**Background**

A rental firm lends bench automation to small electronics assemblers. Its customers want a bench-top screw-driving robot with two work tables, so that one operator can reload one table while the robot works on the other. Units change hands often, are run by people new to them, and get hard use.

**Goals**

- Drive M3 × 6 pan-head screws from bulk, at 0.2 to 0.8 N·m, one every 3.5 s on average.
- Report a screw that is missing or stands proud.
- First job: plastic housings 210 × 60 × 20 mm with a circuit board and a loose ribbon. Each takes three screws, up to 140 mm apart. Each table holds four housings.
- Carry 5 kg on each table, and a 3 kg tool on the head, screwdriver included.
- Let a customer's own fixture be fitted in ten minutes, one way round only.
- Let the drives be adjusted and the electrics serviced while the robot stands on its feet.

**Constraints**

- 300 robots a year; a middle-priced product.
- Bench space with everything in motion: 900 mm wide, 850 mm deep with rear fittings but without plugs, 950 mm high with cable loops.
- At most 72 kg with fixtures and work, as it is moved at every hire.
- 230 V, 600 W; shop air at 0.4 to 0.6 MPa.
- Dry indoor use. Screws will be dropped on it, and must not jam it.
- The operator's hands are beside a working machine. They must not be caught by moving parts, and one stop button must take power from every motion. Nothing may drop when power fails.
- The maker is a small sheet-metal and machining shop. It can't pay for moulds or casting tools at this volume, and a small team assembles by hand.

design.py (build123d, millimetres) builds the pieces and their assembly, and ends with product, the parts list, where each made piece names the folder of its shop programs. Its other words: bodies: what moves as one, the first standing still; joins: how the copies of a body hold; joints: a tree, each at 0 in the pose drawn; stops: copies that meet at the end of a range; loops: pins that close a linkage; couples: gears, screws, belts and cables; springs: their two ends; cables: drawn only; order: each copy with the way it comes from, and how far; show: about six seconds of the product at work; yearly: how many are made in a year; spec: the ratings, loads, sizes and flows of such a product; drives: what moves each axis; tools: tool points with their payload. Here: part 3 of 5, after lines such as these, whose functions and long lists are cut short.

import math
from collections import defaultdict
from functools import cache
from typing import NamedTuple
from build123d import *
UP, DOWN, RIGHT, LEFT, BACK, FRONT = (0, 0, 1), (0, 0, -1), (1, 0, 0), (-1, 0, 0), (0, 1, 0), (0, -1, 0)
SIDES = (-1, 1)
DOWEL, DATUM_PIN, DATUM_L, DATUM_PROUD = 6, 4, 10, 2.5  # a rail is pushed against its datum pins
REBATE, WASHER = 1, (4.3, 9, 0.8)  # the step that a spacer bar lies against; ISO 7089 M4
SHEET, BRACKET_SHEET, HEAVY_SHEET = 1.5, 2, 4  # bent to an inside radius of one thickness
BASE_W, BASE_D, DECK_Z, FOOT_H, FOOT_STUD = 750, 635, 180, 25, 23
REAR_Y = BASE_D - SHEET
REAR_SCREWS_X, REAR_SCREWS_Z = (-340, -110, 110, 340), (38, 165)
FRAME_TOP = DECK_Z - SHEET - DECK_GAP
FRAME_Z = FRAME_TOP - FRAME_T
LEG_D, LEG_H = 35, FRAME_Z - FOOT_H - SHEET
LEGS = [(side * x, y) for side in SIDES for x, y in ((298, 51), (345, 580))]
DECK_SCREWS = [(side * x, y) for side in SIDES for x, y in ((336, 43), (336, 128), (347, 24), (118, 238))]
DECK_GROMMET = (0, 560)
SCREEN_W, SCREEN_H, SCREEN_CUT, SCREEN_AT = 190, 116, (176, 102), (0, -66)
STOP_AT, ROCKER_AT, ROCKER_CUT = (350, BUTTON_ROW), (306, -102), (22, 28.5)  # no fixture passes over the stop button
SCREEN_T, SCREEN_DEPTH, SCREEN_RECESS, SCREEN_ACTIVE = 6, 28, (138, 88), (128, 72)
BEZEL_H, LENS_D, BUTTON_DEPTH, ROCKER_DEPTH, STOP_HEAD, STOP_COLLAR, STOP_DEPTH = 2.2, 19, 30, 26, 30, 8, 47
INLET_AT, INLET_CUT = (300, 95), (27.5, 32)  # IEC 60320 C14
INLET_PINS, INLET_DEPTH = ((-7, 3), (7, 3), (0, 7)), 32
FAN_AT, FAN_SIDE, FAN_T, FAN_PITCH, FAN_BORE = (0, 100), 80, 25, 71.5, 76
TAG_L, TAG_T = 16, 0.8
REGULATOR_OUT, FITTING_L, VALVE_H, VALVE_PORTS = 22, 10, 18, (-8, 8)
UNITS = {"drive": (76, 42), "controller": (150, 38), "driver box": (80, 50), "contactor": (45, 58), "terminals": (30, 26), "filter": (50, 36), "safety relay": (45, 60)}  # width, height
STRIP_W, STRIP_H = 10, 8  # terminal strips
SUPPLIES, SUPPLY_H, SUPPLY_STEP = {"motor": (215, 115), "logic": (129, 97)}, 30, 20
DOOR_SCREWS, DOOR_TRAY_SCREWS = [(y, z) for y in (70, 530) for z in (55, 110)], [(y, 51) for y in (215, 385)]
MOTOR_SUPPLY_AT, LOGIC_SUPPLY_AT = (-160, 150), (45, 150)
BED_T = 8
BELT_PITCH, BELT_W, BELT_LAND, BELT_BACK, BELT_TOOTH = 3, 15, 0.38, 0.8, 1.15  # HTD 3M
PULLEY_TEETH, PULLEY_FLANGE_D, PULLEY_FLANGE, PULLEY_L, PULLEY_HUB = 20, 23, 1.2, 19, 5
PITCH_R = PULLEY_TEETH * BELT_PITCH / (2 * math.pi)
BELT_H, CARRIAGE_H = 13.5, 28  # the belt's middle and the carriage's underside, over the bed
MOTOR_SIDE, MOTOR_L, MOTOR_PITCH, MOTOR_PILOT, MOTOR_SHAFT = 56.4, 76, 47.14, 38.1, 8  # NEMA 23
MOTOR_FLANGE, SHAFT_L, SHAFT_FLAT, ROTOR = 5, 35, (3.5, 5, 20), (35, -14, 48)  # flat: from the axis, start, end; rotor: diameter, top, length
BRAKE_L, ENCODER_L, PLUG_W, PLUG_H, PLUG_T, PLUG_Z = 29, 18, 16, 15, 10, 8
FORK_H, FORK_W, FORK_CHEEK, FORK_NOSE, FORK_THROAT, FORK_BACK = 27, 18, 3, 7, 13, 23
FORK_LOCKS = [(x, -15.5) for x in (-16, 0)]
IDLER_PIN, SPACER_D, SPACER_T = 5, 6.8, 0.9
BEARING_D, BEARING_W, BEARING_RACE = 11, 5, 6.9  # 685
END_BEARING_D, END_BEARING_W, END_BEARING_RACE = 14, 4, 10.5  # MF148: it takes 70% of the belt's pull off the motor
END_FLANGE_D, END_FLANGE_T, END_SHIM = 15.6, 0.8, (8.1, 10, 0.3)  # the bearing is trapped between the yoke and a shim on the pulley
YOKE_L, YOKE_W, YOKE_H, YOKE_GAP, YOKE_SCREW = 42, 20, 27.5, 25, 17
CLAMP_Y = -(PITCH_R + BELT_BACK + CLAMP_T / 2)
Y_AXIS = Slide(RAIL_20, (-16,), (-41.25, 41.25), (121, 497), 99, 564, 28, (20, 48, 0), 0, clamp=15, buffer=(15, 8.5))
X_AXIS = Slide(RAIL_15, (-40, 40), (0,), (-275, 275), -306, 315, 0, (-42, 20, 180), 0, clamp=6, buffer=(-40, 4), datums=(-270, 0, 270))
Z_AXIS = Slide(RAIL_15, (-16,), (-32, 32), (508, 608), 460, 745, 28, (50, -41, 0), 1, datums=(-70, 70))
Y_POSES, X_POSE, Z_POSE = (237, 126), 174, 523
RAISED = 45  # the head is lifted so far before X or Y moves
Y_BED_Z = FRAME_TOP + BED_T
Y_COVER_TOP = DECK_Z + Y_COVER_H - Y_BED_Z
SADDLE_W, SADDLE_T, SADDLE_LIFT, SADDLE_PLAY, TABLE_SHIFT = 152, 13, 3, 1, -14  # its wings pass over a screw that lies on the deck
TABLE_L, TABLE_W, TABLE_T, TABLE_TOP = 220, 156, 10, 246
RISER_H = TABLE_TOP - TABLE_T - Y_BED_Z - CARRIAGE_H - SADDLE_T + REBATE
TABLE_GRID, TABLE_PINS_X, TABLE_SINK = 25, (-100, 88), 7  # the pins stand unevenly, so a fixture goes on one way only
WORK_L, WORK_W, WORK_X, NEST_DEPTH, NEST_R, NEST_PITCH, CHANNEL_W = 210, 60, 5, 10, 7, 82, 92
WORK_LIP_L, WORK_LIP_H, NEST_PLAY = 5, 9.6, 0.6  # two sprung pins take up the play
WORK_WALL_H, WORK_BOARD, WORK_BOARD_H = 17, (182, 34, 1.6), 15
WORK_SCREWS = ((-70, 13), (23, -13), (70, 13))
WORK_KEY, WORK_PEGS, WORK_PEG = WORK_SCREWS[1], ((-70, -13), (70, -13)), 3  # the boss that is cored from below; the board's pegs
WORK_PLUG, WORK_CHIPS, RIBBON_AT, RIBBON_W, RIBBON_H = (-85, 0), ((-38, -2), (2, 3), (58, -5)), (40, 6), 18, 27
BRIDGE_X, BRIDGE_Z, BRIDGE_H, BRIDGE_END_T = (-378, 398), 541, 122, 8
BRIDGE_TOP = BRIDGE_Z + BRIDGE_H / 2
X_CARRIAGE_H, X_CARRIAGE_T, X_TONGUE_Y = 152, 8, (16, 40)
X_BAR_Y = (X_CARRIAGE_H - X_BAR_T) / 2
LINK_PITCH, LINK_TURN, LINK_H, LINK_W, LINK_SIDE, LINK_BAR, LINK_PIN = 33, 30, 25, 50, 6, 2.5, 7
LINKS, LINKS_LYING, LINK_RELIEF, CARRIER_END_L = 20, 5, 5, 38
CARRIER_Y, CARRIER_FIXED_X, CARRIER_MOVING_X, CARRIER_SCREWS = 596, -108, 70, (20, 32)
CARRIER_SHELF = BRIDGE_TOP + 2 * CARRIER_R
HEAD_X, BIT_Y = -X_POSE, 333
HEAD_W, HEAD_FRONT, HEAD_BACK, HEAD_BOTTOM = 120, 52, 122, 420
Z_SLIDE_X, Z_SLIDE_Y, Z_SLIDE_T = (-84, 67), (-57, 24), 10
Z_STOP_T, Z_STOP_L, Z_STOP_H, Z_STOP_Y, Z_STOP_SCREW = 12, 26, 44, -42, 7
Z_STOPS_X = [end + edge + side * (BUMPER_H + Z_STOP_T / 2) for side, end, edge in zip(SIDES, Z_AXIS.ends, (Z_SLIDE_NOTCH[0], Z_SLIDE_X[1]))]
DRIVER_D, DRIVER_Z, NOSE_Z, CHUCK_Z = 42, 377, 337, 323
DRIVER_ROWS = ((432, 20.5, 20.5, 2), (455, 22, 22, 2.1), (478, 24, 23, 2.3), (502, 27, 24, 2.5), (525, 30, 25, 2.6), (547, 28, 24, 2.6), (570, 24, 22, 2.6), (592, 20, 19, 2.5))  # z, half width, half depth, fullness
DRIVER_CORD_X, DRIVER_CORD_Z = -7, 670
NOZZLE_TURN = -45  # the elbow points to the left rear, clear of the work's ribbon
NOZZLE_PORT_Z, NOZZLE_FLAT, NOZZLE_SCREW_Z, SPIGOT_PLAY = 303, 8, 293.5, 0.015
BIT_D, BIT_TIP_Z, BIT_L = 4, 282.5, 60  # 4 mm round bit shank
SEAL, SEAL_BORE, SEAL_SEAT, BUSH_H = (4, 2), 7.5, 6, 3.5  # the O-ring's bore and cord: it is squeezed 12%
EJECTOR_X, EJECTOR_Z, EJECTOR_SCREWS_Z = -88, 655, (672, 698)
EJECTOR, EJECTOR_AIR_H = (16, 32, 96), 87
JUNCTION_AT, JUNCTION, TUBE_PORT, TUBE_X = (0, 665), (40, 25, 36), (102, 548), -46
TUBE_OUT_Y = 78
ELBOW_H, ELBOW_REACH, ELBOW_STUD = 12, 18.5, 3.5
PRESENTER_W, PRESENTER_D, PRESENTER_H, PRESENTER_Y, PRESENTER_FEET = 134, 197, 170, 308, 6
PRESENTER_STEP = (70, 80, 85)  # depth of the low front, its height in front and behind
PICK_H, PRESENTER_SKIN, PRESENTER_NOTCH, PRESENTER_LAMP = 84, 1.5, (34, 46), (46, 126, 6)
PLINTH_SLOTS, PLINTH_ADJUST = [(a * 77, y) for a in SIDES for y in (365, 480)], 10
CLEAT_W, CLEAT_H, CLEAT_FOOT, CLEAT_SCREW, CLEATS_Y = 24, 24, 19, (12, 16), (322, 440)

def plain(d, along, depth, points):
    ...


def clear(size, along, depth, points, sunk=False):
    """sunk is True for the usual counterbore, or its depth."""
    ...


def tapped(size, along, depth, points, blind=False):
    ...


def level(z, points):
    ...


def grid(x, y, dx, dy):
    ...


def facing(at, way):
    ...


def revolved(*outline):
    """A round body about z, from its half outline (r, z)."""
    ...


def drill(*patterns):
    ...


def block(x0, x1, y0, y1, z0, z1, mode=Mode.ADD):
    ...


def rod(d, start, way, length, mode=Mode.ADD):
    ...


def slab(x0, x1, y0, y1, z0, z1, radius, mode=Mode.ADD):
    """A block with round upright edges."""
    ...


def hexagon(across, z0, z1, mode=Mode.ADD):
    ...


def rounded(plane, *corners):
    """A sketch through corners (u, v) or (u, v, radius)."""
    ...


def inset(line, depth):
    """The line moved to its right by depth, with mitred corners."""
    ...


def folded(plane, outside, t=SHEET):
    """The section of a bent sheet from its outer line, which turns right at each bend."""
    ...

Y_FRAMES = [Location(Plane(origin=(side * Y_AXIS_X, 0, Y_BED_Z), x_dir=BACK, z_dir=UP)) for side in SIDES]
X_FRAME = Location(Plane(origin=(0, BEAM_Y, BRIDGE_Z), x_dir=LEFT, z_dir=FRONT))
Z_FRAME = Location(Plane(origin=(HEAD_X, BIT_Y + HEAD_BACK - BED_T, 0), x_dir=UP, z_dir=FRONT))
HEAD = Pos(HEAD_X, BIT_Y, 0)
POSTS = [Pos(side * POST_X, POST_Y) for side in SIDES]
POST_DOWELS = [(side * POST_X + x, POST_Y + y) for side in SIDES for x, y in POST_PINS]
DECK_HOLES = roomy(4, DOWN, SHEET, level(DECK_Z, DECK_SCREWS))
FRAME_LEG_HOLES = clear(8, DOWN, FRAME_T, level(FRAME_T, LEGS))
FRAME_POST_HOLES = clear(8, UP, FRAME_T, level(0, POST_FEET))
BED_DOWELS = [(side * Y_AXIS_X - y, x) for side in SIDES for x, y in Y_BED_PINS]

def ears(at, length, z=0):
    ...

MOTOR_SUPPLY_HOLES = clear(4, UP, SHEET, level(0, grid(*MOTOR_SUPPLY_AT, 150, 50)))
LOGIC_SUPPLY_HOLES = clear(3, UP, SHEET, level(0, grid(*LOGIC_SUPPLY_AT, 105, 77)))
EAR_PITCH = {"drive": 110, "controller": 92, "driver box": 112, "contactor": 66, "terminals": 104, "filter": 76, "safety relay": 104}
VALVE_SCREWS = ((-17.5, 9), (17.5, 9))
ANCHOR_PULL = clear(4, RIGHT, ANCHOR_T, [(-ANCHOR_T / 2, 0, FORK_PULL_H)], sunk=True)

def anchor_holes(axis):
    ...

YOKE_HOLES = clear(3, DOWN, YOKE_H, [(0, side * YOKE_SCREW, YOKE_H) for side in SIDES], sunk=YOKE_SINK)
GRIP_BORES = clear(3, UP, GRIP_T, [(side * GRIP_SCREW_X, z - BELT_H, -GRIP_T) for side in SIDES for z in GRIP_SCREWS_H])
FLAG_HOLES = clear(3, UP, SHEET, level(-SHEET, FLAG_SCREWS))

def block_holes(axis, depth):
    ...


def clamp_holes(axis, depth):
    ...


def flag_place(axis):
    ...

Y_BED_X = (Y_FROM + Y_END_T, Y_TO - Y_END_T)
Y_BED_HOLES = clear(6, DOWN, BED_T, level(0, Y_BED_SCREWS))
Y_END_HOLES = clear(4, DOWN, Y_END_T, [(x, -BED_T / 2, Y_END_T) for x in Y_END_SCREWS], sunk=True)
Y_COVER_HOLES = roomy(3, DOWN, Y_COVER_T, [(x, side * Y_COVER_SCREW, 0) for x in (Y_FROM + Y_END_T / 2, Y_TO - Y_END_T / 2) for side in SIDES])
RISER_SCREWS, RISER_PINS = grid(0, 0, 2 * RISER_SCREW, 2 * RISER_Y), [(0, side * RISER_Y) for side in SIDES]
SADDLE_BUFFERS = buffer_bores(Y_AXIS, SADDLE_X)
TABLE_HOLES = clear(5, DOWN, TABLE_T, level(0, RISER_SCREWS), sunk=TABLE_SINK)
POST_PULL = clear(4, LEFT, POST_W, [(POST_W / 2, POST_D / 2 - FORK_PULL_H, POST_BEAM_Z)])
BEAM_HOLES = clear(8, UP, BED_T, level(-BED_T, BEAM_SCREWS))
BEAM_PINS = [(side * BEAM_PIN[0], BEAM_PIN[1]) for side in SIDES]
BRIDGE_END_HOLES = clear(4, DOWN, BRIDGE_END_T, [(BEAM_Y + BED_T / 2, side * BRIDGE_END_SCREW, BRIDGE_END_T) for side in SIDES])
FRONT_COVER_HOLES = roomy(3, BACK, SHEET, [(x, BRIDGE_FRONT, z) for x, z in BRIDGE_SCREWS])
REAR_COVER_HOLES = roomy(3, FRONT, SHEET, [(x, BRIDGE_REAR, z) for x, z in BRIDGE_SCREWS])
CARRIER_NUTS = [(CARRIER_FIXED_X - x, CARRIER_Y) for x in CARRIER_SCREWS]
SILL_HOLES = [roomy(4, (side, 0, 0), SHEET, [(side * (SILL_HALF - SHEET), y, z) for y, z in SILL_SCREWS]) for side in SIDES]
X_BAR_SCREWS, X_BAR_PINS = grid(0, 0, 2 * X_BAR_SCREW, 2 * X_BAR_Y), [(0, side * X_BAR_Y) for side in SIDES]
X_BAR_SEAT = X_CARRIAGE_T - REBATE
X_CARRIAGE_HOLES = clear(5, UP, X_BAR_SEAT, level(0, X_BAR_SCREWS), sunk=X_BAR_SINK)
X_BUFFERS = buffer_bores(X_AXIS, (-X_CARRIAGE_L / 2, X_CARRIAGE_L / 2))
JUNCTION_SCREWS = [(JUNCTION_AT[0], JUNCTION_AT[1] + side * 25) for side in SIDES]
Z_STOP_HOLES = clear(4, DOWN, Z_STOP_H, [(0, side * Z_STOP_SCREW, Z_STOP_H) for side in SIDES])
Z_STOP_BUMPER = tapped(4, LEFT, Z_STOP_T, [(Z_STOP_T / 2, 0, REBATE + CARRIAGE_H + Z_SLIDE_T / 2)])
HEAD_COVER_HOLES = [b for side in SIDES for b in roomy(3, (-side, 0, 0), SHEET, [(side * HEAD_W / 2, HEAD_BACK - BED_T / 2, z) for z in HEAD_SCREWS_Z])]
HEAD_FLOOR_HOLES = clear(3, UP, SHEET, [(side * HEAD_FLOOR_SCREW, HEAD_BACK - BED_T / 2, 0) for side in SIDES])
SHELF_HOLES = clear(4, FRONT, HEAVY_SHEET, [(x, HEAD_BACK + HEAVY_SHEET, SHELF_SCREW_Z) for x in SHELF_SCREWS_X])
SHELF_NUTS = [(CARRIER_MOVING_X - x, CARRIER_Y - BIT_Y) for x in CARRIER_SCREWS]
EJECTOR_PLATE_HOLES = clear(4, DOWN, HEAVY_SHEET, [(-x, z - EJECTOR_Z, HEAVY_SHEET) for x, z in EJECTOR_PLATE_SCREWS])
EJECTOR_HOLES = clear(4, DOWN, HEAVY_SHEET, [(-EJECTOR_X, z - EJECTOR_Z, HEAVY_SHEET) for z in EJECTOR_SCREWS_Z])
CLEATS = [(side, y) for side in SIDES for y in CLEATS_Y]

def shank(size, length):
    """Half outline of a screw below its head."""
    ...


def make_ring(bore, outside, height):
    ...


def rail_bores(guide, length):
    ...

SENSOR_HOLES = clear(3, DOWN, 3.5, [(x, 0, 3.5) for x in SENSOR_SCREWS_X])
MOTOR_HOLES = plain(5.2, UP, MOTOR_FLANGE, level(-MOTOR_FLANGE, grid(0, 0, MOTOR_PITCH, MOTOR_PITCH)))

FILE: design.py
def toothed_wheel():
    """A flanged wheel for the belt, from z = 0 up."""
    with BuildPart() as wheel:
        with BuildSketch():
            Circle(PITCH_R - BELT_LAND)
            with PolarLocations(PITCH_R - BELT_LAND, PULLEY_TEETH, 180 / PULLEY_TEETH):
                Polygon((0.5, 1.3), (-1.3, 0.5), (-1.3, -0.5), (0.5, -1.3), align=None, mode=Mode.SUBTRACT)
        extrude(amount=PULLEY_L)
        for z in (0, PULLEY_L - PULLEY_FLANGE):
            rod(PULLEY_FLANGE_D, (0, 0, z), UP, PULLEY_FLANGE)
    return wheel.part


PULLEY_BORES = [b for x, y in ((1, 0), (0, 1)) for b in tapped(3, (-x, -y, 0), 5, [(8 * x, 8 * y, -PULLEY_HUB / 2)])]


@cache
def make_pulley():
    with BuildPart() as pulley:
        add(toothed_wheel())
        rod(16, (0, 0, 0), DOWN, PULLEY_HUB)
        Hole(MOTOR_SHAFT / 2)
        drill(PULLEY_BORES)
    return pulley.part


@cache
def make_end_bearing_outer_ring():
    with BuildPart() as ring:
        rod(END_BEARING_D, (0, 0, 0), UP, END_BEARING_W)
        rod(END_FLANGE_D, (0, 0, 0), UP, END_FLANGE_T)
        Hole(END_BEARING_RACE / 2)
    return ring.part


@cache
def make_idler():
    with BuildPart() as idler:
        add(toothed_wheel())
        Hole(BEARING_D / 2 - 1)
        for z in (0, PULLEY_L - BEARING_W):
            rod(BEARING_D - 0.014, (0, 0, z), UP, BEARING_W, Mode.SUBTRACT)
    return idler.part


@cache
def make_belt(span):
    """From the idler at the origin to the pulley at x = span."""
    land, teeth = PITCH_R - BELT_LAND, []
    for side, start in ((-1, 0), (1, span)):
        teeth += [Location((start - side * (k + 0.5) * BELT_PITCH, side * land), 90 * side) for k in range(span // BELT_PITCH)]
        teeth += [Pos(span - start, 0) * Rot(0, 0, 90 * side + (k + 0.5) * 360 / PULLEY_TEETH) * Pos(land, 0) for k in range(PULLEY_TEETH // 2)]
    corners = [(tooth * Pos(x, y)).position for tooth in teeth for x, y in ((0, -1), (-BELT_TOOTH, -0.4), (-BELT_TOOTH, 0.4), (0, 1))]
    with BuildPart() as belt:
        with BuildSketch():
            with Locations((span / 2, 0)):
                SlotCenterToCenter(span, 2 * (PITCH_R + BELT_BACK))
            add(Face(Wire.make_polygon(corners)), mode=Mode.SUBTRACT)
        extrude(amount=BELT_W / 2, both=True)
    return belt.part


# ---------------------------------------------------------------- cable carrier


def link_plate(x0, x1, eyes=(), clear_of=()):
    with BuildSketch(Plane.XZ) as plate:
        with Locations(((x0 + x1) / 2, 0)):
            Rectangle(x1 - x0, LINK_H)
        for x in eyes:
            with Locations((x, 0)):
                Circle(LINK_H / 2)
        for x in clear_of:
            with Locations((x, 0)):
                Circle(LINK_H / 2 + 0.2, mode=Mode.SUBTRACT)
    return plate.sketch


def link_sides(x0, x1, fork, tongue):
    """Both side walls from x0 to x1: a fork has the holes and lies outside, a tongue has the pins and lies inside."""
    outer, inner, middle = LINK_W / 2, LINK_W / 2 - LINK_SIDE, (LINK_W - LINK_SIDE) / 2
    start, end = x0 + LINK_RELIEF * fork, x1 - LINK_RELIEF * tongue
    with BuildPart() as sides:
        extrude(Pos(0, inner, 0) * link_plate(start, end, (), [x0] * fork + [x1] * tongue), amount=LINK_SIDE, dir=BACK)
        if fork:
            extrude(Pos(0, outer, 0) * link_plate(x0, x0 + LINK_H / 2 + 2, [x0], [x1] * tongue), amount=outer - middle - 0.1, dir=FRONT)
            rod(LINK_PIN + 0.1, (x0, 0, 0), BACK, outer, Mode.SUBTRACT)
        if tongue:
            extrude(Pos(0, inner, 0) * link_plate(x1 - LINK_H / 2 - 2, x1, [x1], [x0] * fork), amount=middle - inner - 0.1, dir=BACK)
            rod(LINK_PIN, (x1, inner, 0), BACK, LINK_SIDE)
        mirror(about=Plane.XZ)
    return sides.part


@cache
def make_carrier_link():
    inner = LINK_W / 2 - LINK_SIDE
    with BuildPart() as link:
        add(link_sides(0, LINK_PITCH, True, True))
        for side in SIDES:
            block(LINK_PITCH / 2 - 7, LINK_PITCH / 2 + 7, -inner, inner, side * LINK_H / 2, side * (LINK_H / 2 - LINK_BAR))
    return link.part


def carrier_end_holes(side):
    return clear(4, (0, 0, side), LINK_BAR, [(side * x, 0, side * (LINK_H / 2 - LINK_BAR)) for x in CARRIER_SCREWS])


@cache
def make_carrier_end(side):
    """The fixed end (-1) or the moving end (1), about its pin."""
    inner, length = LINK_W / 2 - LINK_SIDE, side * CARRIER_END_L
    with BuildPart() as end:
        add(link_sides(*sorted((0, length)), side > 0, side < 0))
        block(side * 14, length, -inner, inner, side * LINK_H / 2, side * (LINK_H / 2 - LINK_BAR))
        drill(carrier_end_holes(side))
    return end.part


# ---------------------------------------------------------------- screwdriver and air parts

DRIVER_TOP = DRIVER_ROWS[-1][0]
DISPLAY = (-11, 11, -25, -17, 557, 578)
LEVER = ((18, 468), (25, 468, 2), (31, 498, 3), (29, 507, 2), (18, 507))
SPINDLE_D, SPINDLE_IN, CHUCK_D, BIT_FLAT = 8, 40, 14, (1.2, 8)


def lever_outline():
    return rounded(Plane.XZ, *LEVER)


@cache
def make_driver_case():
    turns = [k * math.pi / 8 for k in range(16)]
    with BuildPart() as case:
        for z, wide, deep, full in DRIVER_ROWS:
            with BuildSketch(Plane.XY.offset(z)):
                with BuildLine():
                    reach = [(abs(math.cos(t)) ** full + abs(math.sin(t)) ** full) ** (-1 / full) for t in turns]
                    Spline(*[(wide * r * math.cos(t), deep * r * math.sin(t)) for t, r in zip(turns, reach)], periodic=True)
                make_face()
        loft()
        rod(DRIVER_D, (0, 0, DRIVER_Z), UP, DRIVER_ROWS[0][0] - DRIVER_Z)
        rod(SPINDLE_D + 0.06, (0, 0, DRIVER_Z), UP, SPINDLE_IN, Mode.SUBTRACT)
        block(*DISPLAY, Mode.SUBTRACT)
        extrude(lever_outline(), amount=8, both=True, mode=Mode.SUBTRACT)
        for z in (538, 543, 548):  # vents
            block(-10, 10, -30, -20, z, z + 2, Mode.SUBTRACT)
        for side in SIDES:  # wells of the case's screws
            rod(6, (side * 14, -30, 521), BACK, 16, Mode.SUBTRACT)
    return case.part


@cache
def make_driver_display():
    with BuildPart() as display:
        block(*DISPLAY)
        chamfer(display.faces().sort_by(Axis.Y)[0].edges(), 1.5)
    return display.part


@cache
def make_driver_lever():
    with BuildPart() as lever:
        extrude(lever_outline(), amount=8, both=True)
    return lever.part


@cache
def make_driver_boot():
    with BuildPart() as boot:
        with BuildSketch(Plane.XZ):
            Polygon((0, DRIVER_TOP), (11, DRIVER_TOP), (11, DRIVER_TOP + 22), (9, DRIVER_TOP + 26), (6.5, DRIVER_CORD_Z), (0, DRIVER_CORD_Z), align=None)
        revolve(axis=Axis.Z)
    return boot.part


@cache
def make_driver_nose():
    with BuildPart() as nose:
        with BuildSketch(Plane.XZ):
            Polygon((SPINDLE_D / 2 + 0.03, NOSE_Z), (11, NOSE_Z), (15, NOSE_Z + 12), (17, DRIVER_Z - 6), (17, DRIVER_Z), (SPINDLE_D / 2 + 0.03, DRIVER_Z), align=None)
        revolve(axis=Axis.Z)
    return nose.part


def bit_shank():
    with BuildPart() as bit:
        rod(BIT_D, (0, 0, BIT_TIP_Z), UP, BIT_L)
        block(BIT_FLAT[0], BIT_D, -BIT_D, BIT_D, BIT_TIP_Z + BIT_L - BIT_FLAT[1], BIT_TIP_Z + BIT_L, Mode.SUBTRACT)  # driving flat
        add(Pos(0, 0, CHUCK_Z + 7) * make_ring(BIT_D - 0.8, BIT_D + 1, 1.5), mode=Mode.SUBTRACT)  # groove for the chuck's catch
    return bit.part


@cache
def make_driver_spindle():
    with BuildPart() as spindle:
        rod(CHUCK_D, (0, 0, CHUCK_Z), UP, NOSE_Z - CHUCK_Z - 0.5)
        chamfer(spindle.edges().filter_by(GeomType.CIRCLE), 1)
        rod(SPINDLE_D, (0, 0, CHUCK_Z), UP, DRIVER_Z + SPINDLE_IN - CHUCK_Z - 0.1)
        add(bit_shank(), mode=Mode.SUBTRACT)
    return spindle.part


@cache
def make_bit():  # PH1
    with BuildPart() as bit:
        add(bit_shank())
        add(revolved((0.65, BIT_TIP_Z), (BIT_D, BIT_TIP_Z), (BIT_D, BIT_TIP_Z + 2.7), (BIT_D / 2, BIT_TIP_Z + 2.7)), mode=Mode.SUBTRACT)  # flanks at 26.5 degrees
        for a, b in grid(0, 0, 2, 2):
            block(0.4 * a, BIT_D * a, 0.4 * b, BIT_D * b, BIT_TIP_Z, BIT_TIP_Z + 4, Mode.SUBTRACT)
    return bit.part


@cache
def make_nozzle_seal():
    with BuildPart() as ring:
        Torus(sum(SEAL) / 2, SEAL[1] / 2)
    return ring.part


@cache
def make_elbow():
    """M5 stud along -z, tube along +x."""
    with BuildPart() as elbow:
        hexagon(8, 0, 4)
        rod(5, (0, 0, 0), DOWN, ELBOW_STUD)
        rod(10, (0, 0, 4), UP, ELBOW_H + 1.5)
        rod(10.5, (0, 0, ELBOW_H), RIGHT, ELBOW_REACH - 2)
        rod(8, (0, 0, ELBOW_H), RIGHT, ELBOW_REACH)
        rod(2.5, (0, 0, ELBOW_H), DOWN, ELBOW_H + ELBOW_STUD, Mode.SUBTRACT)
        rod(4.2, (-1.5, 0, ELBOW_H), RIGHT, ELBOW_REACH + 1.5, Mode.SUBTRACT)
    return elbow.part


EJECTOR_BORES = tapped(4, FRONT, 8, [(0, 0, z - EJECTOR_Z) for z in EJECTOR_SCREWS_Z])


@cache
def make_ejector():
    """Venturi, filter and vacuum switch in one block; its back is y = 0."""
    w, d, h = EJECTOR
    with BuildPart() as ejector:
        slab(-w / 2, w / 2, -d, 0, 0, h, 2)
        rod(10, (0, TUBE_PORT[0] - HEAD_BACK, 0), DOWN, FITTING_L)  # vacuum
        rod(12, (0, 0, EJECTOR_AIR_H), BACK, FITTING_L)  # air
        rod(13, (0, -d / 2, h), UP, 18)  # silencer
        block(2 - w / 2, w / 2 - 2, -d - 6, -d, 45, 80)  # switch
        drill(EJECTOR_BORES)
    return ejector.part


JUNCTION_HOLES = clear(4, FRONT, BRACKET_SHEET, [(x, BRACKET_SHEET, z - JUNCTION_AT[1]) for x, z in JUNCTION_SCREWS])


@cache
def make_junction():
    w, d, h = JUNCTION
    with BuildPart() as junction:
        block(-w / 2, w / 2, 0, d, -h / 2, h / 2)
        fillet(junction.edges().filter_by(Axis.Y), 4)
        block(-7, 7, 0, BRACKET_SHEET, -31, 31)
        drill(JUNCTION_HOLES)
    return junction.part


VALVE_HOLES = clear(4, DOWN, VALVE_H, level(VALVE_H, VALVE_SCREWS))


@cache
def make_valve():
    with BuildPart() as valve:
        block(-27, 34, -13.5, 13.5, 0, VALVE_H)
        slab(34, 60, -11, 11, 0, VALVE_H + FITTING_L, 2)  # coil with its plug
        for x in VALVE_PORTS:
            rod(12, (x, -4, VALVE_H), UP, FITTING_L)
        drill(VALVE_HOLES)
    return valve.part


REGULATOR_BORES = tapped(4, UP, 8, [(side * 12, 0, 0) for side in SIDES])


@cache
def make_regulator():
    """Its back is z = 0, y is up."""
    with BuildPart() as regulator:
        slab(-20, 20, -15, 15, 0, 2 * REGULATOR_OUT, 3)
        rod(28, (0, 15, REGULATOR_OUT), BACK, 38)  # knob
        rod(32, (0, -15, REGULATOR_OUT), FRONT, 52)  # filter bowl
        rod(8, (0, -67, REGULATOR_OUT), FRONT, 10)  # drain
        rod(28, (0, 0, 2 * REGULATOR_OUT), UP, 14)  # gauge
        rod(14, (-20 - FITTING_L, 0, REGULATOR_OUT), RIGHT, 40 + 2 * FITTING_L)
        rod(8.2, (20 + FITTING_L, 0, REGULATOR_OUT), LEFT, FITTING_L, Mode.SUBTRACT)  # for the shop's 8 mm hose
        drill(REGULATOR_BORES)
    return regulator.part


# ---------------------------------------------------------------- console, rear panel and electrics


def barrel(d, depth, tabs=7):
    """What a round panel device has behind the panel."""
    rod(d, (0, 0, 0), DOWN, 16)
    rod(d - 3, (0, 0, 0), DOWN, depth)
    for side in SIDES:
        block(side * 4, side * 4.8, -2, 2, -depth - tabs, -depth)
    block(-4, 4, -2, 2, -depth - tabs, -depth)


@cache
def make_button_body():
    with BuildPart() as body:
        rod(25, (0, 0, 0), UP, BEZEL_H)
        chamfer(body.edges().sort_by(Axis.Z)[-1], 1)
        barrel(22, BUTTON_DEPTH)
        rod(LENS_D, (0, 0, 0), UP, BEZEL_H, Mode.SUBTRACT)
    return body.part


@cache
def make_lens(height):
    with BuildPart() as lens:
        rod(LENS_D, (0, 0, 0), UP, height)
        fillet(lens.edges().sort_by(Axis.Z)[-1], height / 2)
    return lens.part


@cache
def make_stop_body():
    with BuildPart() as body:
        rod(29, (0, 0, 0), UP, STOP_COLLAR)
        chamfer(body.edges().sort_by(Axis.Z)[-1], 1.5)
        barrel(22, STOP_DEPTH - 7)
    return body.part


@cache
def make_stop_head():
    with BuildPart() as head:
        rod(STOP_HEAD, (0, 0, 4), UP, 12)
        fillet(head.edges().sort_by(Axis.Z)[-1], 5)
        rod(20, (0, 0, 0), UP, 4)
    return head.part


def snaps(half, width):
    """Two wedges that spring out behind a panel."""
    with BuildSketch(Plane.XZ) as wedges:
        Polygon((half - 0.5, -SHEET), (half + 0.5, -SHEET), (half - 0.5, -SHEET - 7), align=None)
        mirror(about=Plane.YZ)
    extrude(wedges.sketch, amount=width / 2, both=True)


ROCKER_WELL = (-9, 9, -12, 12)


@cache
def make_rocker_housing():
    w, h = ROCKER_CUT
    with BuildPart() as housing:
        slab(-12.5, 12.5, -15.5, 15.5, 0, BEZEL_H, 1)
        block(0.15 - w / 2, w / 2 - 0.15, 0.15 - h / 2, h / 2 - 0.15, -17, 0)
        snaps(w / 2, 10)
        block(*ROCKER_WELL, 0, BEZEL_H, Mode.SUBTRACT)
        for x, y in grid(0, 0, 11, 10):
            block(x - 3, x + 3, y - 0.4, y + 0.4, -ROCKER_DEPTH, -17)
    return housing.part


@cache
def make_rocker():
    _, half, low, high = ROCKER_WELL
    with BuildPart() as rocker:
        extrude(rounded(Plane.YZ, (low, 0), (high, 0), (high, 2.5), (0, 2.5), (low, 6, 1)), amount=half, both=True)
    return rocker.part


SCREEN_LEDS = [(SCREEN_W / 2 - 12, y) for y in (6, -8)]
SCREEN_CLAMPS, SCREEN_SCREW_Y = [(x, side) for x in (-55, 55) for side in SIDES], SCREEN_CUT[1] / 2 - 7
SCREEN_BORES = tapped(4, UP, 8, [(x, side * SCREEN_SCREW_Y, -SCREEN_DEPTH) for x, side in SCREEN_CLAMPS])
SCREEN_CLAMP_HOLE = clear(4, UP, BRACKET_SHEET, [(0, SCREEN_SCREW_Y, -SCREEN_DEPTH - BRACKET_SHEET)])


@cache
def make_screen_case():
    (w, h), (glass_w, glass_h) = SCREEN_CUT, SCREEN_RECESS
    with BuildPart() as case:
        slab(-SCREEN_W / 2, SCREEN_W / 2, -SCREEN_H / 2, SCREEN_H / 2, 0, SCREEN_T, 4)
        chamfer(case.faces().sort_by(Axis.Z)[-1].edges(), 2.5)
        slab(0.5 - w / 2, w / 2 - 0.5, 0.5 - h / 2, h / 2 - 0.5, -SCREEN_DEPTH, 0, 3)
        slab(-glass_w / 2, glass_w / 2, -glass_h / 2, glass_h / 2, SCREEN_T - 2, SCREEN_T, 2, Mode.SUBTRACT)
        for x, y in SCREEN_LEDS:
            rod(3, (x, y, SCREEN_T), DOWN, 2, Mode.SUBTRACT)
        drill(SCREEN_BORES)
    return case.part


@cache
def make_screen_glass():
    with BuildPart() as glass:
        block(-SCREEN_ACTIVE[0] / 2, SCREEN_ACTIVE[0] / 2, -SCREEN_ACTIVE[1] / 2, SCREEN_ACTIVE[1] / 2, SCREEN_T - 2, SCREEN_T - 1)
    return glass.part


@cache
def make_screen_led():
    with BuildPart() as led:
        rod(3, (0, 0, SCREEN_T - 2), UP, 2.5)
    return led.part


@cache
def make_screen_clamp():
    edge = SCREEN_CUT[1] / 2
    with BuildPart() as clamp:
        back = -SCREEN_DEPTH - BRACKET_SHEET
        extrude(folded(Plane.YZ, ((edge + 5, -SHEET), (edge + 5, back), (edge - 13, back)), BRACKET_SHEET), amount=6, both=True)
        drill(SCREEN_CLAMP_HOLE)
    return clamp.part

@cache
def make_inlet():  # IEC 60320 C14
    w, h = INLET_CUT
    with BuildPart() as inlet:
        slab(-15.5, 15.5, -18, 18, 0, 3, 2)
        slab(0.2 - w / 2, w / 2 - 0.2, 0.2 - h / 2, h / 2 - 0.2, -24, 0, 2)
        snaps(w / 2, 8)
        extrude(rounded(Plane.XY.offset(3), (-12.3, -3.3), (12.3, -3.3), (12.3, 8.3), (7.3, 13.3), (-7.3, 13.3), (-12.3, 8.3)), amount=16.5, dir=DOWN, mode=Mode.SUBTRACT)
        for x, y in INLET_PINS:
            block(x - 1, x + 1, y - 2, y + 2, -INLET_DEPTH, 1.5)
        block(-12, 12, -14, -6, 3, 4)  # fuse drawer
    return inlet.part


@cache
def make_socket():  # GX16
    with BuildPart() as socket:
        rod(19, (0, 0, 0), UP, 2)
        rod(16, (0, 0, 0), UP, 7)
        barrel(16, 16, 4)
        rod(12.5, (0, 0, 7), DOWN, 9, Mode.SUBTRACT)
    return socket.part


@cache
def make_fan():
    with BuildPart() as fan:
        slab(-FAN_SIDE / 2, FAN_SIDE / 2, -FAN_SIDE / 2, FAN_SIDE / 2, 0, FAN_T, 4)
        Hole(FAN_BORE / 2)
        with GridLocations(FAN_PITCH, FAN_PITCH, 2, 2):
            Hole(2.15)
        rod(35, (0, 0, 0), UP, FAN_T - 2)
        with PolarLocations(0, 2):
            Box(FAN_SIDE - 2, 3, 3, align=(Align.CENTER, Align.CENTER, Align.MIN))
        with Locations(*[Rot(0, 0, k * 360 / 7) * Pos(26, 0, 13) * Rot(45, 0, 0) for k in range(7)]):
            Box(20, 18, 1.2)
    return fan.part


def ear_holes(kind):
    return clear(4, DOWN, BRACKET_SHEET, ears((0, 0), EAR_PITCH[kind], BRACKET_SHEET))


@cache
def make_unit(kind):
    """A boxed unit on a base with two ears, with a terminal strip along each edge of its top that runs from ear to ear."""
    (w, h), half = UNITS[kind], EAR_PITCH[kind] / 2
    with BuildPart() as unit:
        slab(-w / 2, w / 2, -half - 5, half + 5, 0, BRACKET_SHEET, 2)
        block(-w / 2, w / 2, 6 - half, half - 6, 0, h - STRIP_H)
        for side in SIDES:
            block(side * (w / 2 - 1), side * (w / 2 - 1 - STRIP_W), 8 - half, half - 8, 0, h)
        drill(ear_holes(kind))
    return unit.part


def supply_bores(holes, at):
    return tapped(3 if holes is LOGIC_SUPPLY_HOLES else 4, UP, 5, [(b.at[0] - at[0], b.at[1] - at[1], 0) for b in holes])


SUPPLY_BORES = {"motor": supply_bores(MOTOR_SUPPLY_HOLES, MOTOR_SUPPLY_AT), "logic": supply_bores(LOGIC_SUPPLY_HOLES, LOGIC_SUPPLY_AT)}


@cache
def make_supply(kind):
    length, width = SUPPLIES[kind]
    with BuildPart() as supply:
        block(-length / 2, length / 2, -width / 2, width / 2, 0, SUPPLY_H)
        block(length / 2 - 17, length / 2, -width / 2, width / 2, SUPPLY_STEP, SUPPLY_H, Mode.SUBTRACT)  # the terminals' end
        with Locations((-8, 0, SUPPLY_H)):
            with GridLocations(10, 0, length // 14, 1):
                Box(4, width - 24, 4, mode=Mode.SUBTRACT)  # vents
        drill(SUPPLY_BORES[kind])
    return supply.part


# ---------------------------------------------------------------- presenter and work

PRESENTER_HALF = PRESENTER_W / 2
PRESENTER_LINE = ((0, 0), (0, PRESENTER_STEP[1]), (PRESENTER_STEP[0], PRESENTER_STEP[2]), (PRESENTER_STEP[0], PRESENTER_H - 8), (PRESENTER_STEP[0] + 8, PRESENTER_H), (PRESENTER_STEP[0] + 22, PRESENTER_H))
PRESENTER_LID = (-52, 52, PRESENTER_STEP[0] + 28, PRESENTER_D - 10)
PRESENTER_BORES = [b for side, y in CLEATS for b in tapped(4, (-side, 0, 0), 8, [(side * PRESENTER_HALF, y - PRESENTER_Y, CLEAT_SCREW[1] - PRESENTER_FEET)])]
PRESENTER_FRONT_HOLES = clear(4, BACK, PRESENTER_SKIN, [(side * 16, 0, 18) for side in SIDES])
PRESENTER_BORES += tapped(4, BACK, 8, [(b.at[0], PRESENTER_SKIN, b.at[2]) for b in PRESENTER_FRONT_HOLES])
PICK_Y, DISC_TOP = BIT_Y - PRESENTER_Y, PICK_H - 2.4


def presenter_bays():
    """Where the escapement and the rail's gate stand."""
    half, low = PRESENTER_NOTCH[0] / 2, PRESENTER_NOTCH[1]
    block(-half, half, -1, PRESENTER_STEP[0] + 4, low, PICK_H + 24, Mode.SUBTRACT)
    block(-54, 54, 14, 34, PRESENTER_STEP[1] - 6, PICK_H + 24, Mode.SUBTRACT)


@cache
def make_presenter_case():
    inner = inset(PRESENTER_LINE, PRESENTER_SKIN)
    with BuildPart() as case:
        extrude(rounded(Plane.YZ, *inner, PRESENTER_LINE[-1], (PRESENTER_D, PRESENTER_H, 4), (PRESENTER_D, 0)), amount=PRESENTER_HALF, both=True)
        presenter_bays()
        gate = ((44, PICK_H + 2), (PRESENTER_STEP[0] + 6, PICK_H + 2), (PRESENTER_STEP[0] + 6, PICK_H + 23), (PRESENTER_STEP[0] - 2, PICK_H + 23), (44, PICK_H + 9))
        extrude(rounded(Plane.YZ, *gate), amount=PRESENTER_NOTCH[0] / 2 - 1, both=True)
        for side in SIDES:  # the light barrier that sees the screw
            slab(side * 20, side * 53, 15, 33, PRESENTER_STEP[1] - 7, PICK_H + 6, 2)
        slab(*PRESENTER_LID, PRESENTER_H - 60, PRESENTER_H, 4, Mode.SUBTRACT)  # hopper
        for x, y in grid(0, PRESENTER_D / 2, PRESENTER_W - 30, PRESENTER_D - 30):
            rod(16, (x, y, 0), DOWN, PRESENTER_FEET)
        rod(PRESENTER_LAMP[2], (PRESENTER_LAMP[0], PRESENTER_STEP[0] + PRESENTER_SKIN, PRESENTER_LAMP[1]), FRONT, 2 * PRESENTER_SKIN)
        drill(PRESENTER_BORES)
    return case.part


@cache
def make_presenter_front():
    with BuildPart() as front:
        extrude(rounded(Plane.YZ, *PRESENTER_LINE, *reversed(inset(PRESENTER_LINE, PRESENTER_SKIN))), amount=PRESENTER_HALF, both=True)
        presenter_bays()
        drill(PRESENTER_FRONT_HOLES, plain(PRESENTER_LAMP[2], BACK, PRESENTER_SKIN, [(PRESENTER_LAMP[0], PRESENTER_STEP[0], PRESENTER_LAMP[1])]))
    return front.part


@cache
def make_presenter_lid():
    x0, x1, y0, y1 = PRESENTER_LID
    with BuildPart() as lid:
        slab(x0 - 4, x1 + 4, y0 - 4, y1 + 4, PRESENTER_H, PRESENTER_H + 3, 4)
        slab(*PRESENTER_LID, PRESENTER_H - 3, PRESENTER_H, 4)
        block(-20, 20, y0 - 4, y0 + 2, PRESENTER_H, PRESENTER_H + 7)
    return lid.part


@cache
def make_presenter_escapement():
    half, low = PRESENTER_NOTCH[0] / 2, PRESENTER_NOTCH[1]
    with BuildPart() as escapement:
        block(-half, half, 6, PRESENTER_STEP[0] + 4, low, DISC_TOP - 8)
        rod(2 * half - 4, (0, PICK_Y + 10, DISC_TOP), DOWN, 8)  # indexing disc
        rod(3.2, (0, PICK_Y, DISC_TOP), DOWN, 12, Mode.SUBTRACT)
        for side in SIDES:  # the rail that the screws hang in
            block(side * 1.6, side * 4, PICK_Y + 22, PRESENTER_STEP[0] + 4, low, DISC_TOP)
    return escapement.part


@cache
def make_work_screw():  # ISO 7045, M3 x 6
    with BuildPart() as screw:
        add(revolved(*shank(3, 6), (2.8, 0), (2.8, 1.4), (1.6, 2.4), (0, 2.4)))
        for x, y in ((1.5, 0.45), (0.45, 1.5)):
            block(-x, x, -y, y, 1, 2.4, Mode.SUBTRACT)
    return screw.part


WORK_BOARD_Z = WORK_BOARD_H - WORK_BOARD[2]


@cache
def make_work_housing():
    length, width = WORK_L / 2 - WORK_LIP_L, WORK_W / 2
    with BuildPart() as housing:
        slab(-WORK_L / 2, WORK_L / 2, -width, width, 0, WORK_LIP_H, NEST_R + 1)
        slab(-length, length, -width, width, 0, WORK_WALL_H, 3)
        slab(5 - length, length - 5, 5 - width, width - 5, 3, WORK_WALL_H, 3, Mode.SUBTRACT)
        with Locations((0, 0, WORK_WALL_H)):
            with GridLocations(38, 2 * width - 5, 5, 2):
                Box(12, 3, 6)  # clips
        for x, y in WORK_SCREWS:
            rod(7, (x, y, 0), UP, WORK_BOARD_Z)
            rod(2.5, (x, y, WORK_BOARD_Z), DOWN, 8, Mode.SUBTRACT)
        rod(DATUM_PIN + 1.5, (*WORK_KEY, 0), UP, DATUM_PROUD + 1, Mode.SUBTRACT)
        for x, y in WORK_PEGS:
            rod(7, (x, y, 0), UP, WORK_BOARD_Z)
            rod(WORK_PEG - 0.05, (x, y, 0), UP, WORK_BOARD_H + 1)
    return housing.part


@cache
def make_work_board():
    length, width, _ = WORK_BOARD
    with BuildPart() as board:
        block(-length / 2, length / 2, -width / 2, width / 2, WORK_BOARD_Z, WORK_BOARD_H)
        with Locations(*WORK_SCREWS):
            Hole(1.6)
        with Locations(*WORK_PEGS):
            Hole(WORK_PEG / 2)
    return board.part


@cache
def make_work_part(length, width, height):
    with BuildPart() as part:
        block(-length / 2, length / 2, -width / 2, width / 2, WORK_BOARD_H, WORK_BOARD_H + height)
    return part.part


@cache
def make_work_ribbon():
    with BuildPart() as ribbon:
        with BuildSketch(Plane.YZ):
            with BuildLine():
                ThreePointArc((0, WORK_BOARD_H), (1, WORK_BOARD_H + 15), (9, WORK_BOARD_H + RIBBON_H))
                ThreePointArc((0.5, WORK_BOARD_H), (1.5, WORK_BOARD_H + 15), (9.5, WORK_BOARD_H + RIBBON_H))
                for y, z in ((0, 0), (9, RIBBON_H)):
                    Line((y, WORK_BOARD_H + z), (y + 0.5, WORK_BOARD_H + z))
            make_face()
        extrude(amount=RIBBON_W / 2, both=True)
    return ribbon.part


# ---------------------------------------------------------------- layout, in the order of assembly

places, bodies = defaultdict(list), {"base": []}
joins, joints, couples, stops, drives = [], [], [], [], []
HERE = Location()


def point(frame, *at):
    return tuple(round(v, 4) for v in (frame * Pos(*at)).position)


def turned(frame, way):
    return tuple(round(v, 6) for v in (frame * Pos(*way)).position - frame.position)


def put(name, body, *where):
    """Sets copies of a piece on a body, and gives their names."""
    copies = [f"{name}-{len(places[name]) + k + 1}" for k in range(len(where))]
    places[name] += where
    bodies.setdefault(body, []).extend(copies)
    return copies


def step(copies, frame=HERE, way=UP, travel=150):
    return {"put": copies, "from": turned(frame, way), "travel": travel}


def group(name, steps, frame=HERE, way=UP, travel=150):
    return [{"group": name, "steps": steps}, step(["@" + name], frame, way, travel)]


def join(copies, to, how):
    joins.extend([copy, to, how] for copy in copies)
    return copies


def screws(name, body, frame, bores, travel=100):
    """A screw in each of the bores, which all point one way."""
    back = -Vector(bores[0].along)
    return step(put(name, body, *[frame * facing(Vector(b.at) - back * b.sink[1], back) for b in bores]), frame, back, travel)


def locked(fitting, host):
    """Set screws and studs go in with medium thread locker."""
    join(fitting["put"], host, "glue")  # so do the other screws on moving parts, which have no join of their own
    return fitting


def pressed(name, body, host, frame, points, way, come=None):
    """Dowels and self-clinching parts whose z points that way."""
    return step(join(put(name, body, *[frame * facing(p, way) for p in points]), host, "press"), frame, come or way, 30)


def belt_axis(name, label, axis, frame, pose, on, moves, bed, plug_turn):
    """Rails, motor, idler, belt and home switch on a bed, with the axis's joints."""
    guide, rotor, idler = axis.guide, f"{name} rotor", f"{name} idler"
    wheel_z, motor_name = BELT_H - PULLEY_L / 2, "Z motor" if label == "Z" else "Motor"
    rails = [frame * Pos(axis.rail_x, y) for y in axis.rails_y]
    steps = [{"put": bed}]
    if axis.datums:
        steps += [pressed("Datum pin", on, bed[0], frame, level(DATUM_PROUD - DATUM_L, axis.datum_pins), UP)]
    steps += [step(put(f"{label} rail", on, *rails), frame)]
    steps += [screws(f"Screw M{guide.screw}x16", on, rail, rail_bores(guide, axis.rail_l)) for rail in rails]
    blocks = put(f"{label} rail block", moves, *[frame * Pos(pose + x, y) for y in axis.rails_y for x in axis.blocks_x])
    steps += [step(blocks, frame, LEFT, 700)]

    switch = frame * Pos(*axis.sensor)
    steps += [step(put("Home switch", on, switch), frame), screws("Screw M3x8", on, switch, SENSOR_HOLES)]

    shaft, hub = frame * Pos(axis.motor, axis.belt_y, -BED_T), frame * Pos(axis.motor, axis.belt_y, wheel_z)
    flange = shaft * Rot(0, 0, plug_turn)
    motor = put(f"{motor_name} case", on, flange) + put(f"{motor_name} rotor", rotor, shaft)
    brake = put("Z motor brake", on, flange * Pos(0, 0, -MOTOR_L)) if label == "Z" else []
    encoder = put(f"{motor_name} encoder", on, flange * Pos(0, 0, -MOTOR_L - BRAKE_L * len(brake)))
    pulley = put("Pulley", rotor, hub)
    motor_steps = [{"put": motor + brake + encoder}, step(pulley, frame, UP, 40)]
    for bore, reach in zip(PULLEY_BORES, (SHAFT_FLAT[0], MOTOR_SHAFT / 2)):
        motor_steps.append(locked(screws("Set screw M3x4", rotor, hub, [bore._replace(at=Vector(0, 0, bore.at[2]) - Vector(bore.along) * (reach + 4))], 50), pulley[0]))
    steps += [*group(f"{name} motor", motor_steps, frame, DOWN), screws("Screw M5x12", on, flange, MOTOR_HOLES)]

    fork_place = frame * Pos(axis.idler, axis.belt_y)
    wheel, fork = put("Idler", idler, fork_place * Pos(0, 0, wheel_z)), put("Idler fork", on, fork_place)
    wheel_steps = [{"put": wheel}]
    for z, way in ((wheel_z, DOWN), (wheel_z + PULLEY_L - BEARING_W, UP)):
        seat = fork_place * Pos(0, 0, z)
        wheel_steps.append(step(join(put("Idler bearing outer ring", idler, seat), wheel[0], "press") + put("Idler bearing inner ring", on, seat), frame, way, 20))
    wheel_steps.insert(2, step(put("Idler sleeve", on, fork_place * Pos(0, 0, wheel_z + BEARING_W)), frame, UP, 30))
    spacers = put("Idler spacer", on, *[fork_place * Pos(0, 0, z) for z in (wheel_z - SPACER_T, wheel_z + PULLEY_L)])
    pin = join(put("Idler pin", on, fork_place * Pos(0, 0, 0.5)), fork[0], "press")
    fork_steps = [{"put": fork}, *group(f"{name} idler wheel", wheel_steps, frame, RIGHT, 40), step(spacers, frame, RIGHT, 40), step(pin, frame, UP, 40)]

    belt = put(f"{label} belt", on, fork_place * Pos(0, 0, BELT_H))
    clamp = put("Belt block", moves, frame * Pos(pose + axis.clamp, axis.belt_y + CLAMP_Y))
    grip = frame * Plane(origin=(pose + axis.clamp, axis.belt_y - PITCH_R + BELT_LAND, BELT_H), x_dir=RIGHT, z_dir=FRONT).location
    fork_steps += [{"put": belt, "in_place": "threaded"}, step(put("Belt grip", moves, grip), frame, UP, 40), step(clamp, frame, FRONT, 30), screws("Screw M3x12", moves, grip, GRIP_BORES, 30)]
    locks = clear(4, DOWN, FORK_CHEEK, level(FORK_CHEEK, FORK_LOCKS))
    steps += [*group(f"{name} belt loop", fork_steps, frame), screws("Screw M4x10", on, fork_place, locks)]  # the loop is closed on the bench, and goes slack over the pulley

    top = frame * Pos(axis.motor, axis.belt_y)
    yoke, seat = put("Pulley yoke", on, top), top * Pos(0, 0, YOKE_H - END_BEARING_W)
    bearing = join(put("End bearing outer ring", on, seat), yoke[0], "press") + put("End bearing inner ring", rotor, seat)
    steps += [step(put("End bearing shim", rotor, hub * Pos(0, 0, PULLEY_L)), frame, UP, 30)]
    steps += [*group(f"{name} yoke", [{"put": yoke}, step(bearing, frame, DOWN, 30)], frame), screws("Screw M3x30", on, top, YOKE_HOLES)]

    travel = [end - pose for end in axis.ends]
    joints.append({"name": name, "type": "slide", "on": on, "moves": moves, "at": point(frame, pose, axis.rails_y[0], guide.rail_h), "axis": turned(frame, RIGHT), "range": travel})
    joints[-1] |= {} if label == "Z" else {"after": {"z": RAISED}}  # the controller sees to this, not a catch
    joints.extend({"name": body, "type": "hinge", "on": on, "moves": body, "at": point(frame, x, axis.belt_y, BELT_H), "axis": turned(frame, UP)} for body, x in ((rotor, axis.motor), (idler, axis.idler)))
    couples.append({"follows": rotor, "drive": name, "ratio": 360 / (PULLEY_TEETH * BELT_PITCH), "between": clamp + pulley, "belt": belt[0]})
    couples.append({"follows": idler, "drive": rotor, "between": wheel + pulley, "belt": belt[0]})
    drives.append({"joint": name, "by": motor, "rated": 95, "peak": 195, "speed": 300 if brake else 800, "brake": bool(brake)})
    return steps


def tensioner(axis, frame, on):
    """The anchor, and the screw that pulls the idler's fork toward it."""
    anchor = frame * Pos(*axis.anchor)
    return [step(put("Idler anchor", on, anchor), frame), screws("Screw M4x16", on, frame, anchor_holes(axis)), screws("Screw M4x20", on, anchor, ANCHOR_PULL)]


def end_buffers(joint, axis, frame, pose, body, bores, walls):
    """A buffer in each end of the carriage, which meets the wall there squarely."""
    steps = []
    for bore, end, wall in zip(bores, axis.ends, walls):
        steps.append(screws("Buffer", body, frame * Pos(pose, 0, CARRIAGE_H), [bore], 30))
        stops.append({"joint": joint, "at": end - pose, "between": [*steps[-1]["put"], wall]})
    return steps


def carriage(name, axis, frame, pose, body, thickness, fittings, block_screw, clamp_screw="Screw M4x20"):
    """A carriage plate with its flag, buffers and dowels, screwed to the blocks and the belt clamp."""
    place, flag = frame * Pos(pose, 0, CARRIAGE_H), flag_place(axis)
    steps = [{"put": put(name, body, place)}, step(put("Home flag", body, place * flag), frame, DOWN, 30), screws("Button screw M3x8", body, place * flag, FLAG_HOLES, 30), *fittings]
    return [*group(f"{body} plate", steps, frame), screws(block_screw, body, place, block_holes(axis, thickness)), screws(clamp_screw, body, place, clamp_holes(axis, thickness))]


def build_base():
    frame = Pos(0, 0, FRAME_Z)
    plate = put("Frame", "base", frame)
    steps = [{"put": plate}, step(put("Leg", "base", *[Pos(*at, FRAME_Z - LEG_H) for at in LEGS]), way=DOWN), screws("Screw M8x30", "base", frame, FRAME_LEG_HOLES)]
    steps += [step(join(put("Post dowel", "base", *[Pos(*at, DECK_Z - 40) for at in POST_DOWELS]), plate[0], "press"))]
    steps += [pressed("Bed dowel", "base", plate[0], frame, level(0, BED_DOWELS), UP)]
    steps += [step(put("Post pad", "base", *[Pos(0, 0, FRAME_TOP) * post for post in POSTS])), step(put("Deck standoff", "base", *[Pos(*at, FRAME_TOP) for at in (*DECK_SCREWS, *PLINTH_SLOTS)]))]
    steps += [step(put("Earth tag", "base", FRAME_EARTH * Pos(0, 0, SHEET)), way=DOWN), screws("Button screw M4x10", "base", FRAME_EARTH, clear(4, DOWN, TAG_T, [(0, 0, SHEET + TAG_T)]))]
    shell, console = put("Shell", "base", HERE), put("Console", "base", HERE)
    right = Plane.YZ.offset(BASE_W / 2 - SHEET).location
    sides = put("Side panel", "base", Plane.YZ.offset(-BASE_W / 2).location) + put("Hatch panel", "base", right)
    join(sides + console, shell[0], "weld")
    join(sides, console[0], "weld")
    welding = [{"put": shell}, step(sides[:1], way=LEFT), step(sides[1:], way=RIGHT), step(console, way=FRONT)]
    welding += [pressed("Clinch nut M4", "base", sides[1], right, level(0, DOOR_SCREWS), DOWN)]
    welding += earth_point(shell[0], SHELL_EARTH)
    welding += [pressed("Clinch nut M4", "base", shell[0], HERE, [(x, REAR_Y - SHEET, REAR_SCREWS_Z[1]) for x in REAR_SCREWS_X], FRONT)]
    return [*steps, *group("housing", welding + build_console(), travel=250), screws("Button screw M4x8", "base", HERE, DECK_HOLES), step(put("Grommet", "base", Pos(*DECK_GROMMET, DECK_Z)))]


def build_y_unit(k):
    """Its cover slides out to the rear under the table, and so opens the belt's tensioner."""
    name, body, frame, pose = f"y{k + 1}", f"table {k + 1}", Y_FRAMES[k], Y_POSES[k]
    steps = belt_axis(name, "Y", Y_AXIS, frame, pose, "base", body, put("Y bed", "base", frame), 0) + tensioner(Y_AXIS, frame, "base")
    ends = [frame * Plane(origin=(x, 0, 0), x_dir=(0, side, 0), z_dir=(side, 0, 0)).location for side, x in zip(SIDES, Y_BED_X)]
    plates = put("Y end plate", "base", *ends)
    for plate, end in zip(plates, ends):
        steps += [step([plate], end), screws("Screw M4x16", "base", end, Y_END_HOLES)]
    steps = [*group(f"{name} unit", steps, travel=250), screws("Screw M6x20", "base", frame, Y_BED_HOLES)]
    cover, top = frame * Pos(0, 0, Y_COVER_TOP), frame * Pos(pose + TABLE_SHIFT, 0, TABLE_TOP - Y_BED_Z) * Rot(0, 0, 90 - 90 * SIDES[k])
    fittings = end_buffers(name, Y_AXIS, frame, pose, body, SADDLE_BUFFERS, plates)
    fittings += [pressed("Stack dowel", body, f"Saddle-{k + 1}", top, level(Y_BED_Z + CARRIAGE_H + SADDLE_LIFT - TABLE_TOP, RISER_PINS), UP)]
    steps += carriage("Saddle", Y_AXIS, frame, pose, body, SADDLE_T, fittings, "Screw M5x16")
    steps += [step(put("Y cover", "base", cover)), screws("Button screw M3x8", "base", cover, Y_COVER_HOLES)]
    steps += [step(put("Table riser", body, *[top * Pos(*at, -TABLE_T - RISER_H) for at in RISER_PINS]))]
    table = put("Table", body, top)
    pins = pressed("Table pin", body, table[0], top, [(x, 0, -TABLE_T) for x in TABLE_PINS_X], UP)
    return [*steps, *group(f"{body} top", [{"put": table}, pins]), screws("Screw M5x50", body, top, TABLE_HOLES)]


def build_bridge():
    posts, bridge = [Pos(0, 0, DECK_Z) * post for post in POSTS], Pos(0, 0, BRIDGE_Z)
    walls = put("Left post", "base", posts[0]) + put("Right post", "base", posts[1])
    steps = []
    for post, at in zip(walls, reversed(BEAM_PINS)):
        steps += group(f"pinned {post.lower()}", [{"put": [post]}, pressed("Bed dowel", "base", post, X_FRAME, level(-BED_T, [at]), UP, DOWN)])
    steps += [screws("Screw M8x60", "base", Pos(0, 0, FRAME_Z), FRAME_POST_HOLES)]
    steps += group("x unit", belt_axis("x", "X", X_AXIS, X_FRAME, X_POSE, "base", "x carriage", put("X beam", "base", X_FRAME), 180), way=BACK, travel=250)
    steps += [screws("Screw M8x20", "base", X_FRAME, BEAM_HOLES), screws("Screw M4x50", "base", posts[1], POST_PULL)]
    fittings = end_buffers("x", X_AXIS, X_FRAME, X_POSE, "x carriage", X_BUFFERS, reversed(walls))
    fittings += [pressed("Stack dowel", "x carriage", "X carriage-1", X_FRAME * Pos(X_POSE, 0), level(CARRIAGE_H, X_BAR_PINS), UP)]
    steps += carriage("X carriage", X_AXIS, X_FRAME, X_POSE, "x carriage", X_CARRIAGE_T, fittings, "Screw M4x12", "Screw M4x16")
    sill = Pos(0, 0, BRIDGE_Z - BRIDGE_H / 2)
    shims = [sill * facing(Vector(b.at) + Vector(b.along) * SHEET, b.along) for holes in SILL_HOLES for b in holes]
    steps += [step(put("Washer M4", "base", *shims), way=FRONT), step(put("Bridge sill", "base", sill), way=FRONT), *[screws("Button screw M4x8", "base", sill, holes, 30) for holes in SILL_HOLES]]
    for side, x in zip(SIDES, (BRIDGE_X[0], BRIDGE_X[1] - BRIDGE_END_T)):
        end = bridge * Plane.YZ.offset(x).location
        holes = BRIDGE_END_HOLES if side > 0 else [b._replace(at=(*b.at[:2], 0), along=UP) for b in BRIDGE_END_HOLES]
        steps += [step(put("Bridge end", "base", end), way=(side, 0, 0)), screws("Button screw M4x16", "base", end, holes)]
    return [*steps, step(put("Bridge front cover", "base", bridge), way=FRONT), screws("Button screw M3x8", "base", bridge, FRONT_COVER_HOLES)]


def build_rear_cover():
    bridge = Pos(0, 0, BRIDGE_Z)
    rear = put("Bridge rear cover", "base", bridge)
    nuts = pressed("Clinch nut M4", "base", rear[0], HERE, level(BRIDGE_TOP - SHEET, CARRIER_NUTS), DOWN)
    return [*group("rear cover", [{"put": rear}, nuts], way=BACK, travel=200), screws("Button screw M3x8", "base", bridge, REAR_COVER_HOLES)]


EJECTOR_PLACE, JUNCTION_PLACE = HEAD * Pos(EJECTOR_X, HEAD_BACK, EJECTOR_Z), HEAD * Pos(JUNCTION_AT[0], HEAD_BACK, JUNCTION_AT[1])


def z_stops(on):
    """A block at each end of the travel, whose bumper meets the slide's edge squarely."""
    steps = []
    for x, end, turn, name in zip(Z_STOPS_X, Z_AXIS.ends, (0, 180), ("lower z stop", "upper z stop")):
        place = Z_FRAME * Pos(x, Z_STOP_Y, -REBATE) * Rot(0, 0, turn)
        stop, bumper = put("Z stop", on, place), screws("Bumper", on, place, Z_STOP_BUMPER, 30)
        stops.append({"joint": "z", "at": end - Z_POSE, "between": ["Z slide-1", *bumper["put"]]})
        steps += [*group(name, [{"put": stop}, bumper], Z_FRAME), screws("Screw M4x50", on, place, Z_STOP_HOLES)]
    return steps


def build_z_unit():
    on = "x carriage"
    bars = put("Carriage bar", on, *[X_FRAME * Pos(X_POSE, side * X_BAR_Y, CARRIAGE_H + X_BAR_SEAT) for side in SIDES])
    steps = belt_axis("z", "Z", Z_AXIS, Z_FRAME, Z_POSE, on, "z slide", put("Z plate", on, Z_FRAME), -90) + tensioner(Z_AXIS, Z_FRAME, on) + z_stops(on)
    steps += [step(put("Junction box", on, JUNCTION_PLACE), way=BACK), screws("Button screw M4x8", on, JUNCTION_PLACE, JUNCTION_HOLES)]
    shelf = put("Carrier shelf", on, HEAD)
    nuts = pressed("Clinch nut M4", on, shelf[0], HEAD, level(CARRIER_SHELF - HEAVY_SHEET, SHELF_NUTS), DOWN)
    steps += [*group("shelf", [{"put": shelf}, nuts], way=BACK, travel=200), screws("Button screw M4x10", on, HEAD, SHELF_HOLES, 200)]
    bracket = HEAD * Plane(origin=(0, HEAD_BACK, EJECTOR_Z), x_dir=LEFT, z_dir=BACK).location
    steps += [step(put("Ejector plate", on, bracket), way=BACK), screws("Button screw M4x10", on, bracket, EJECTOR_PLATE_HOLES)]
    steps += [step(put("Ejector", on, EJECTOR_PLACE), way=FRONT), screws("Button screw M4x10", on, bracket, EJECTOR_HOLES)]
    steps = [step(bars, way=FRONT), *group("z unit", steps, way=FRONT, travel=350), screws("Screw M5x50", on, X_FRAME * Pos(X_POSE, 0, CARRIAGE_H), X_CARRIAGE_HOLES)]
    steps += carriage("Z slide", Z_AXIS, Z_FRAME, Z_POSE, "z slide", Z_SLIDE_T, [], "Screw M4x14")
    floor = HEAD * Pos(0, 0, HEAD_BOTTOM)
    grommet = step(put("Grommet", on, floor * Pos(TUBE_X, TUBE_OUT_Y, SHEET)))
    steps += [*group("head floor", [{"put": put("Head floor", on, floor)}, grommet], way=DOWN, travel=30), screws("Button screw M3x6", on, floor, HEAD_FLOOR_HOLES, 30)]
    steps += [step(put("Head cover", on, HEAD), way=FRONT), step(put("Grommet", on, HEAD * facing((-HEAD_W / 2, *TUBE_PORT), LEFT)), way=LEFT)]
    return steps + [screws("Button screw M3x6", on, HEAD, holes) for holes in (HEAD_COVER_HOLES[:2], HEAD_COVER_HOLES[2:])]


NOZZLE = HEAD * Rot(0, 0, NOZZLE_TURN)
ELBOW_PLACE = NOZZLE * Plane(origin=(-NOZZLE_FLAT, 0, NOZZLE_PORT_Z), x_dir=UP, z_dir=LEFT).location
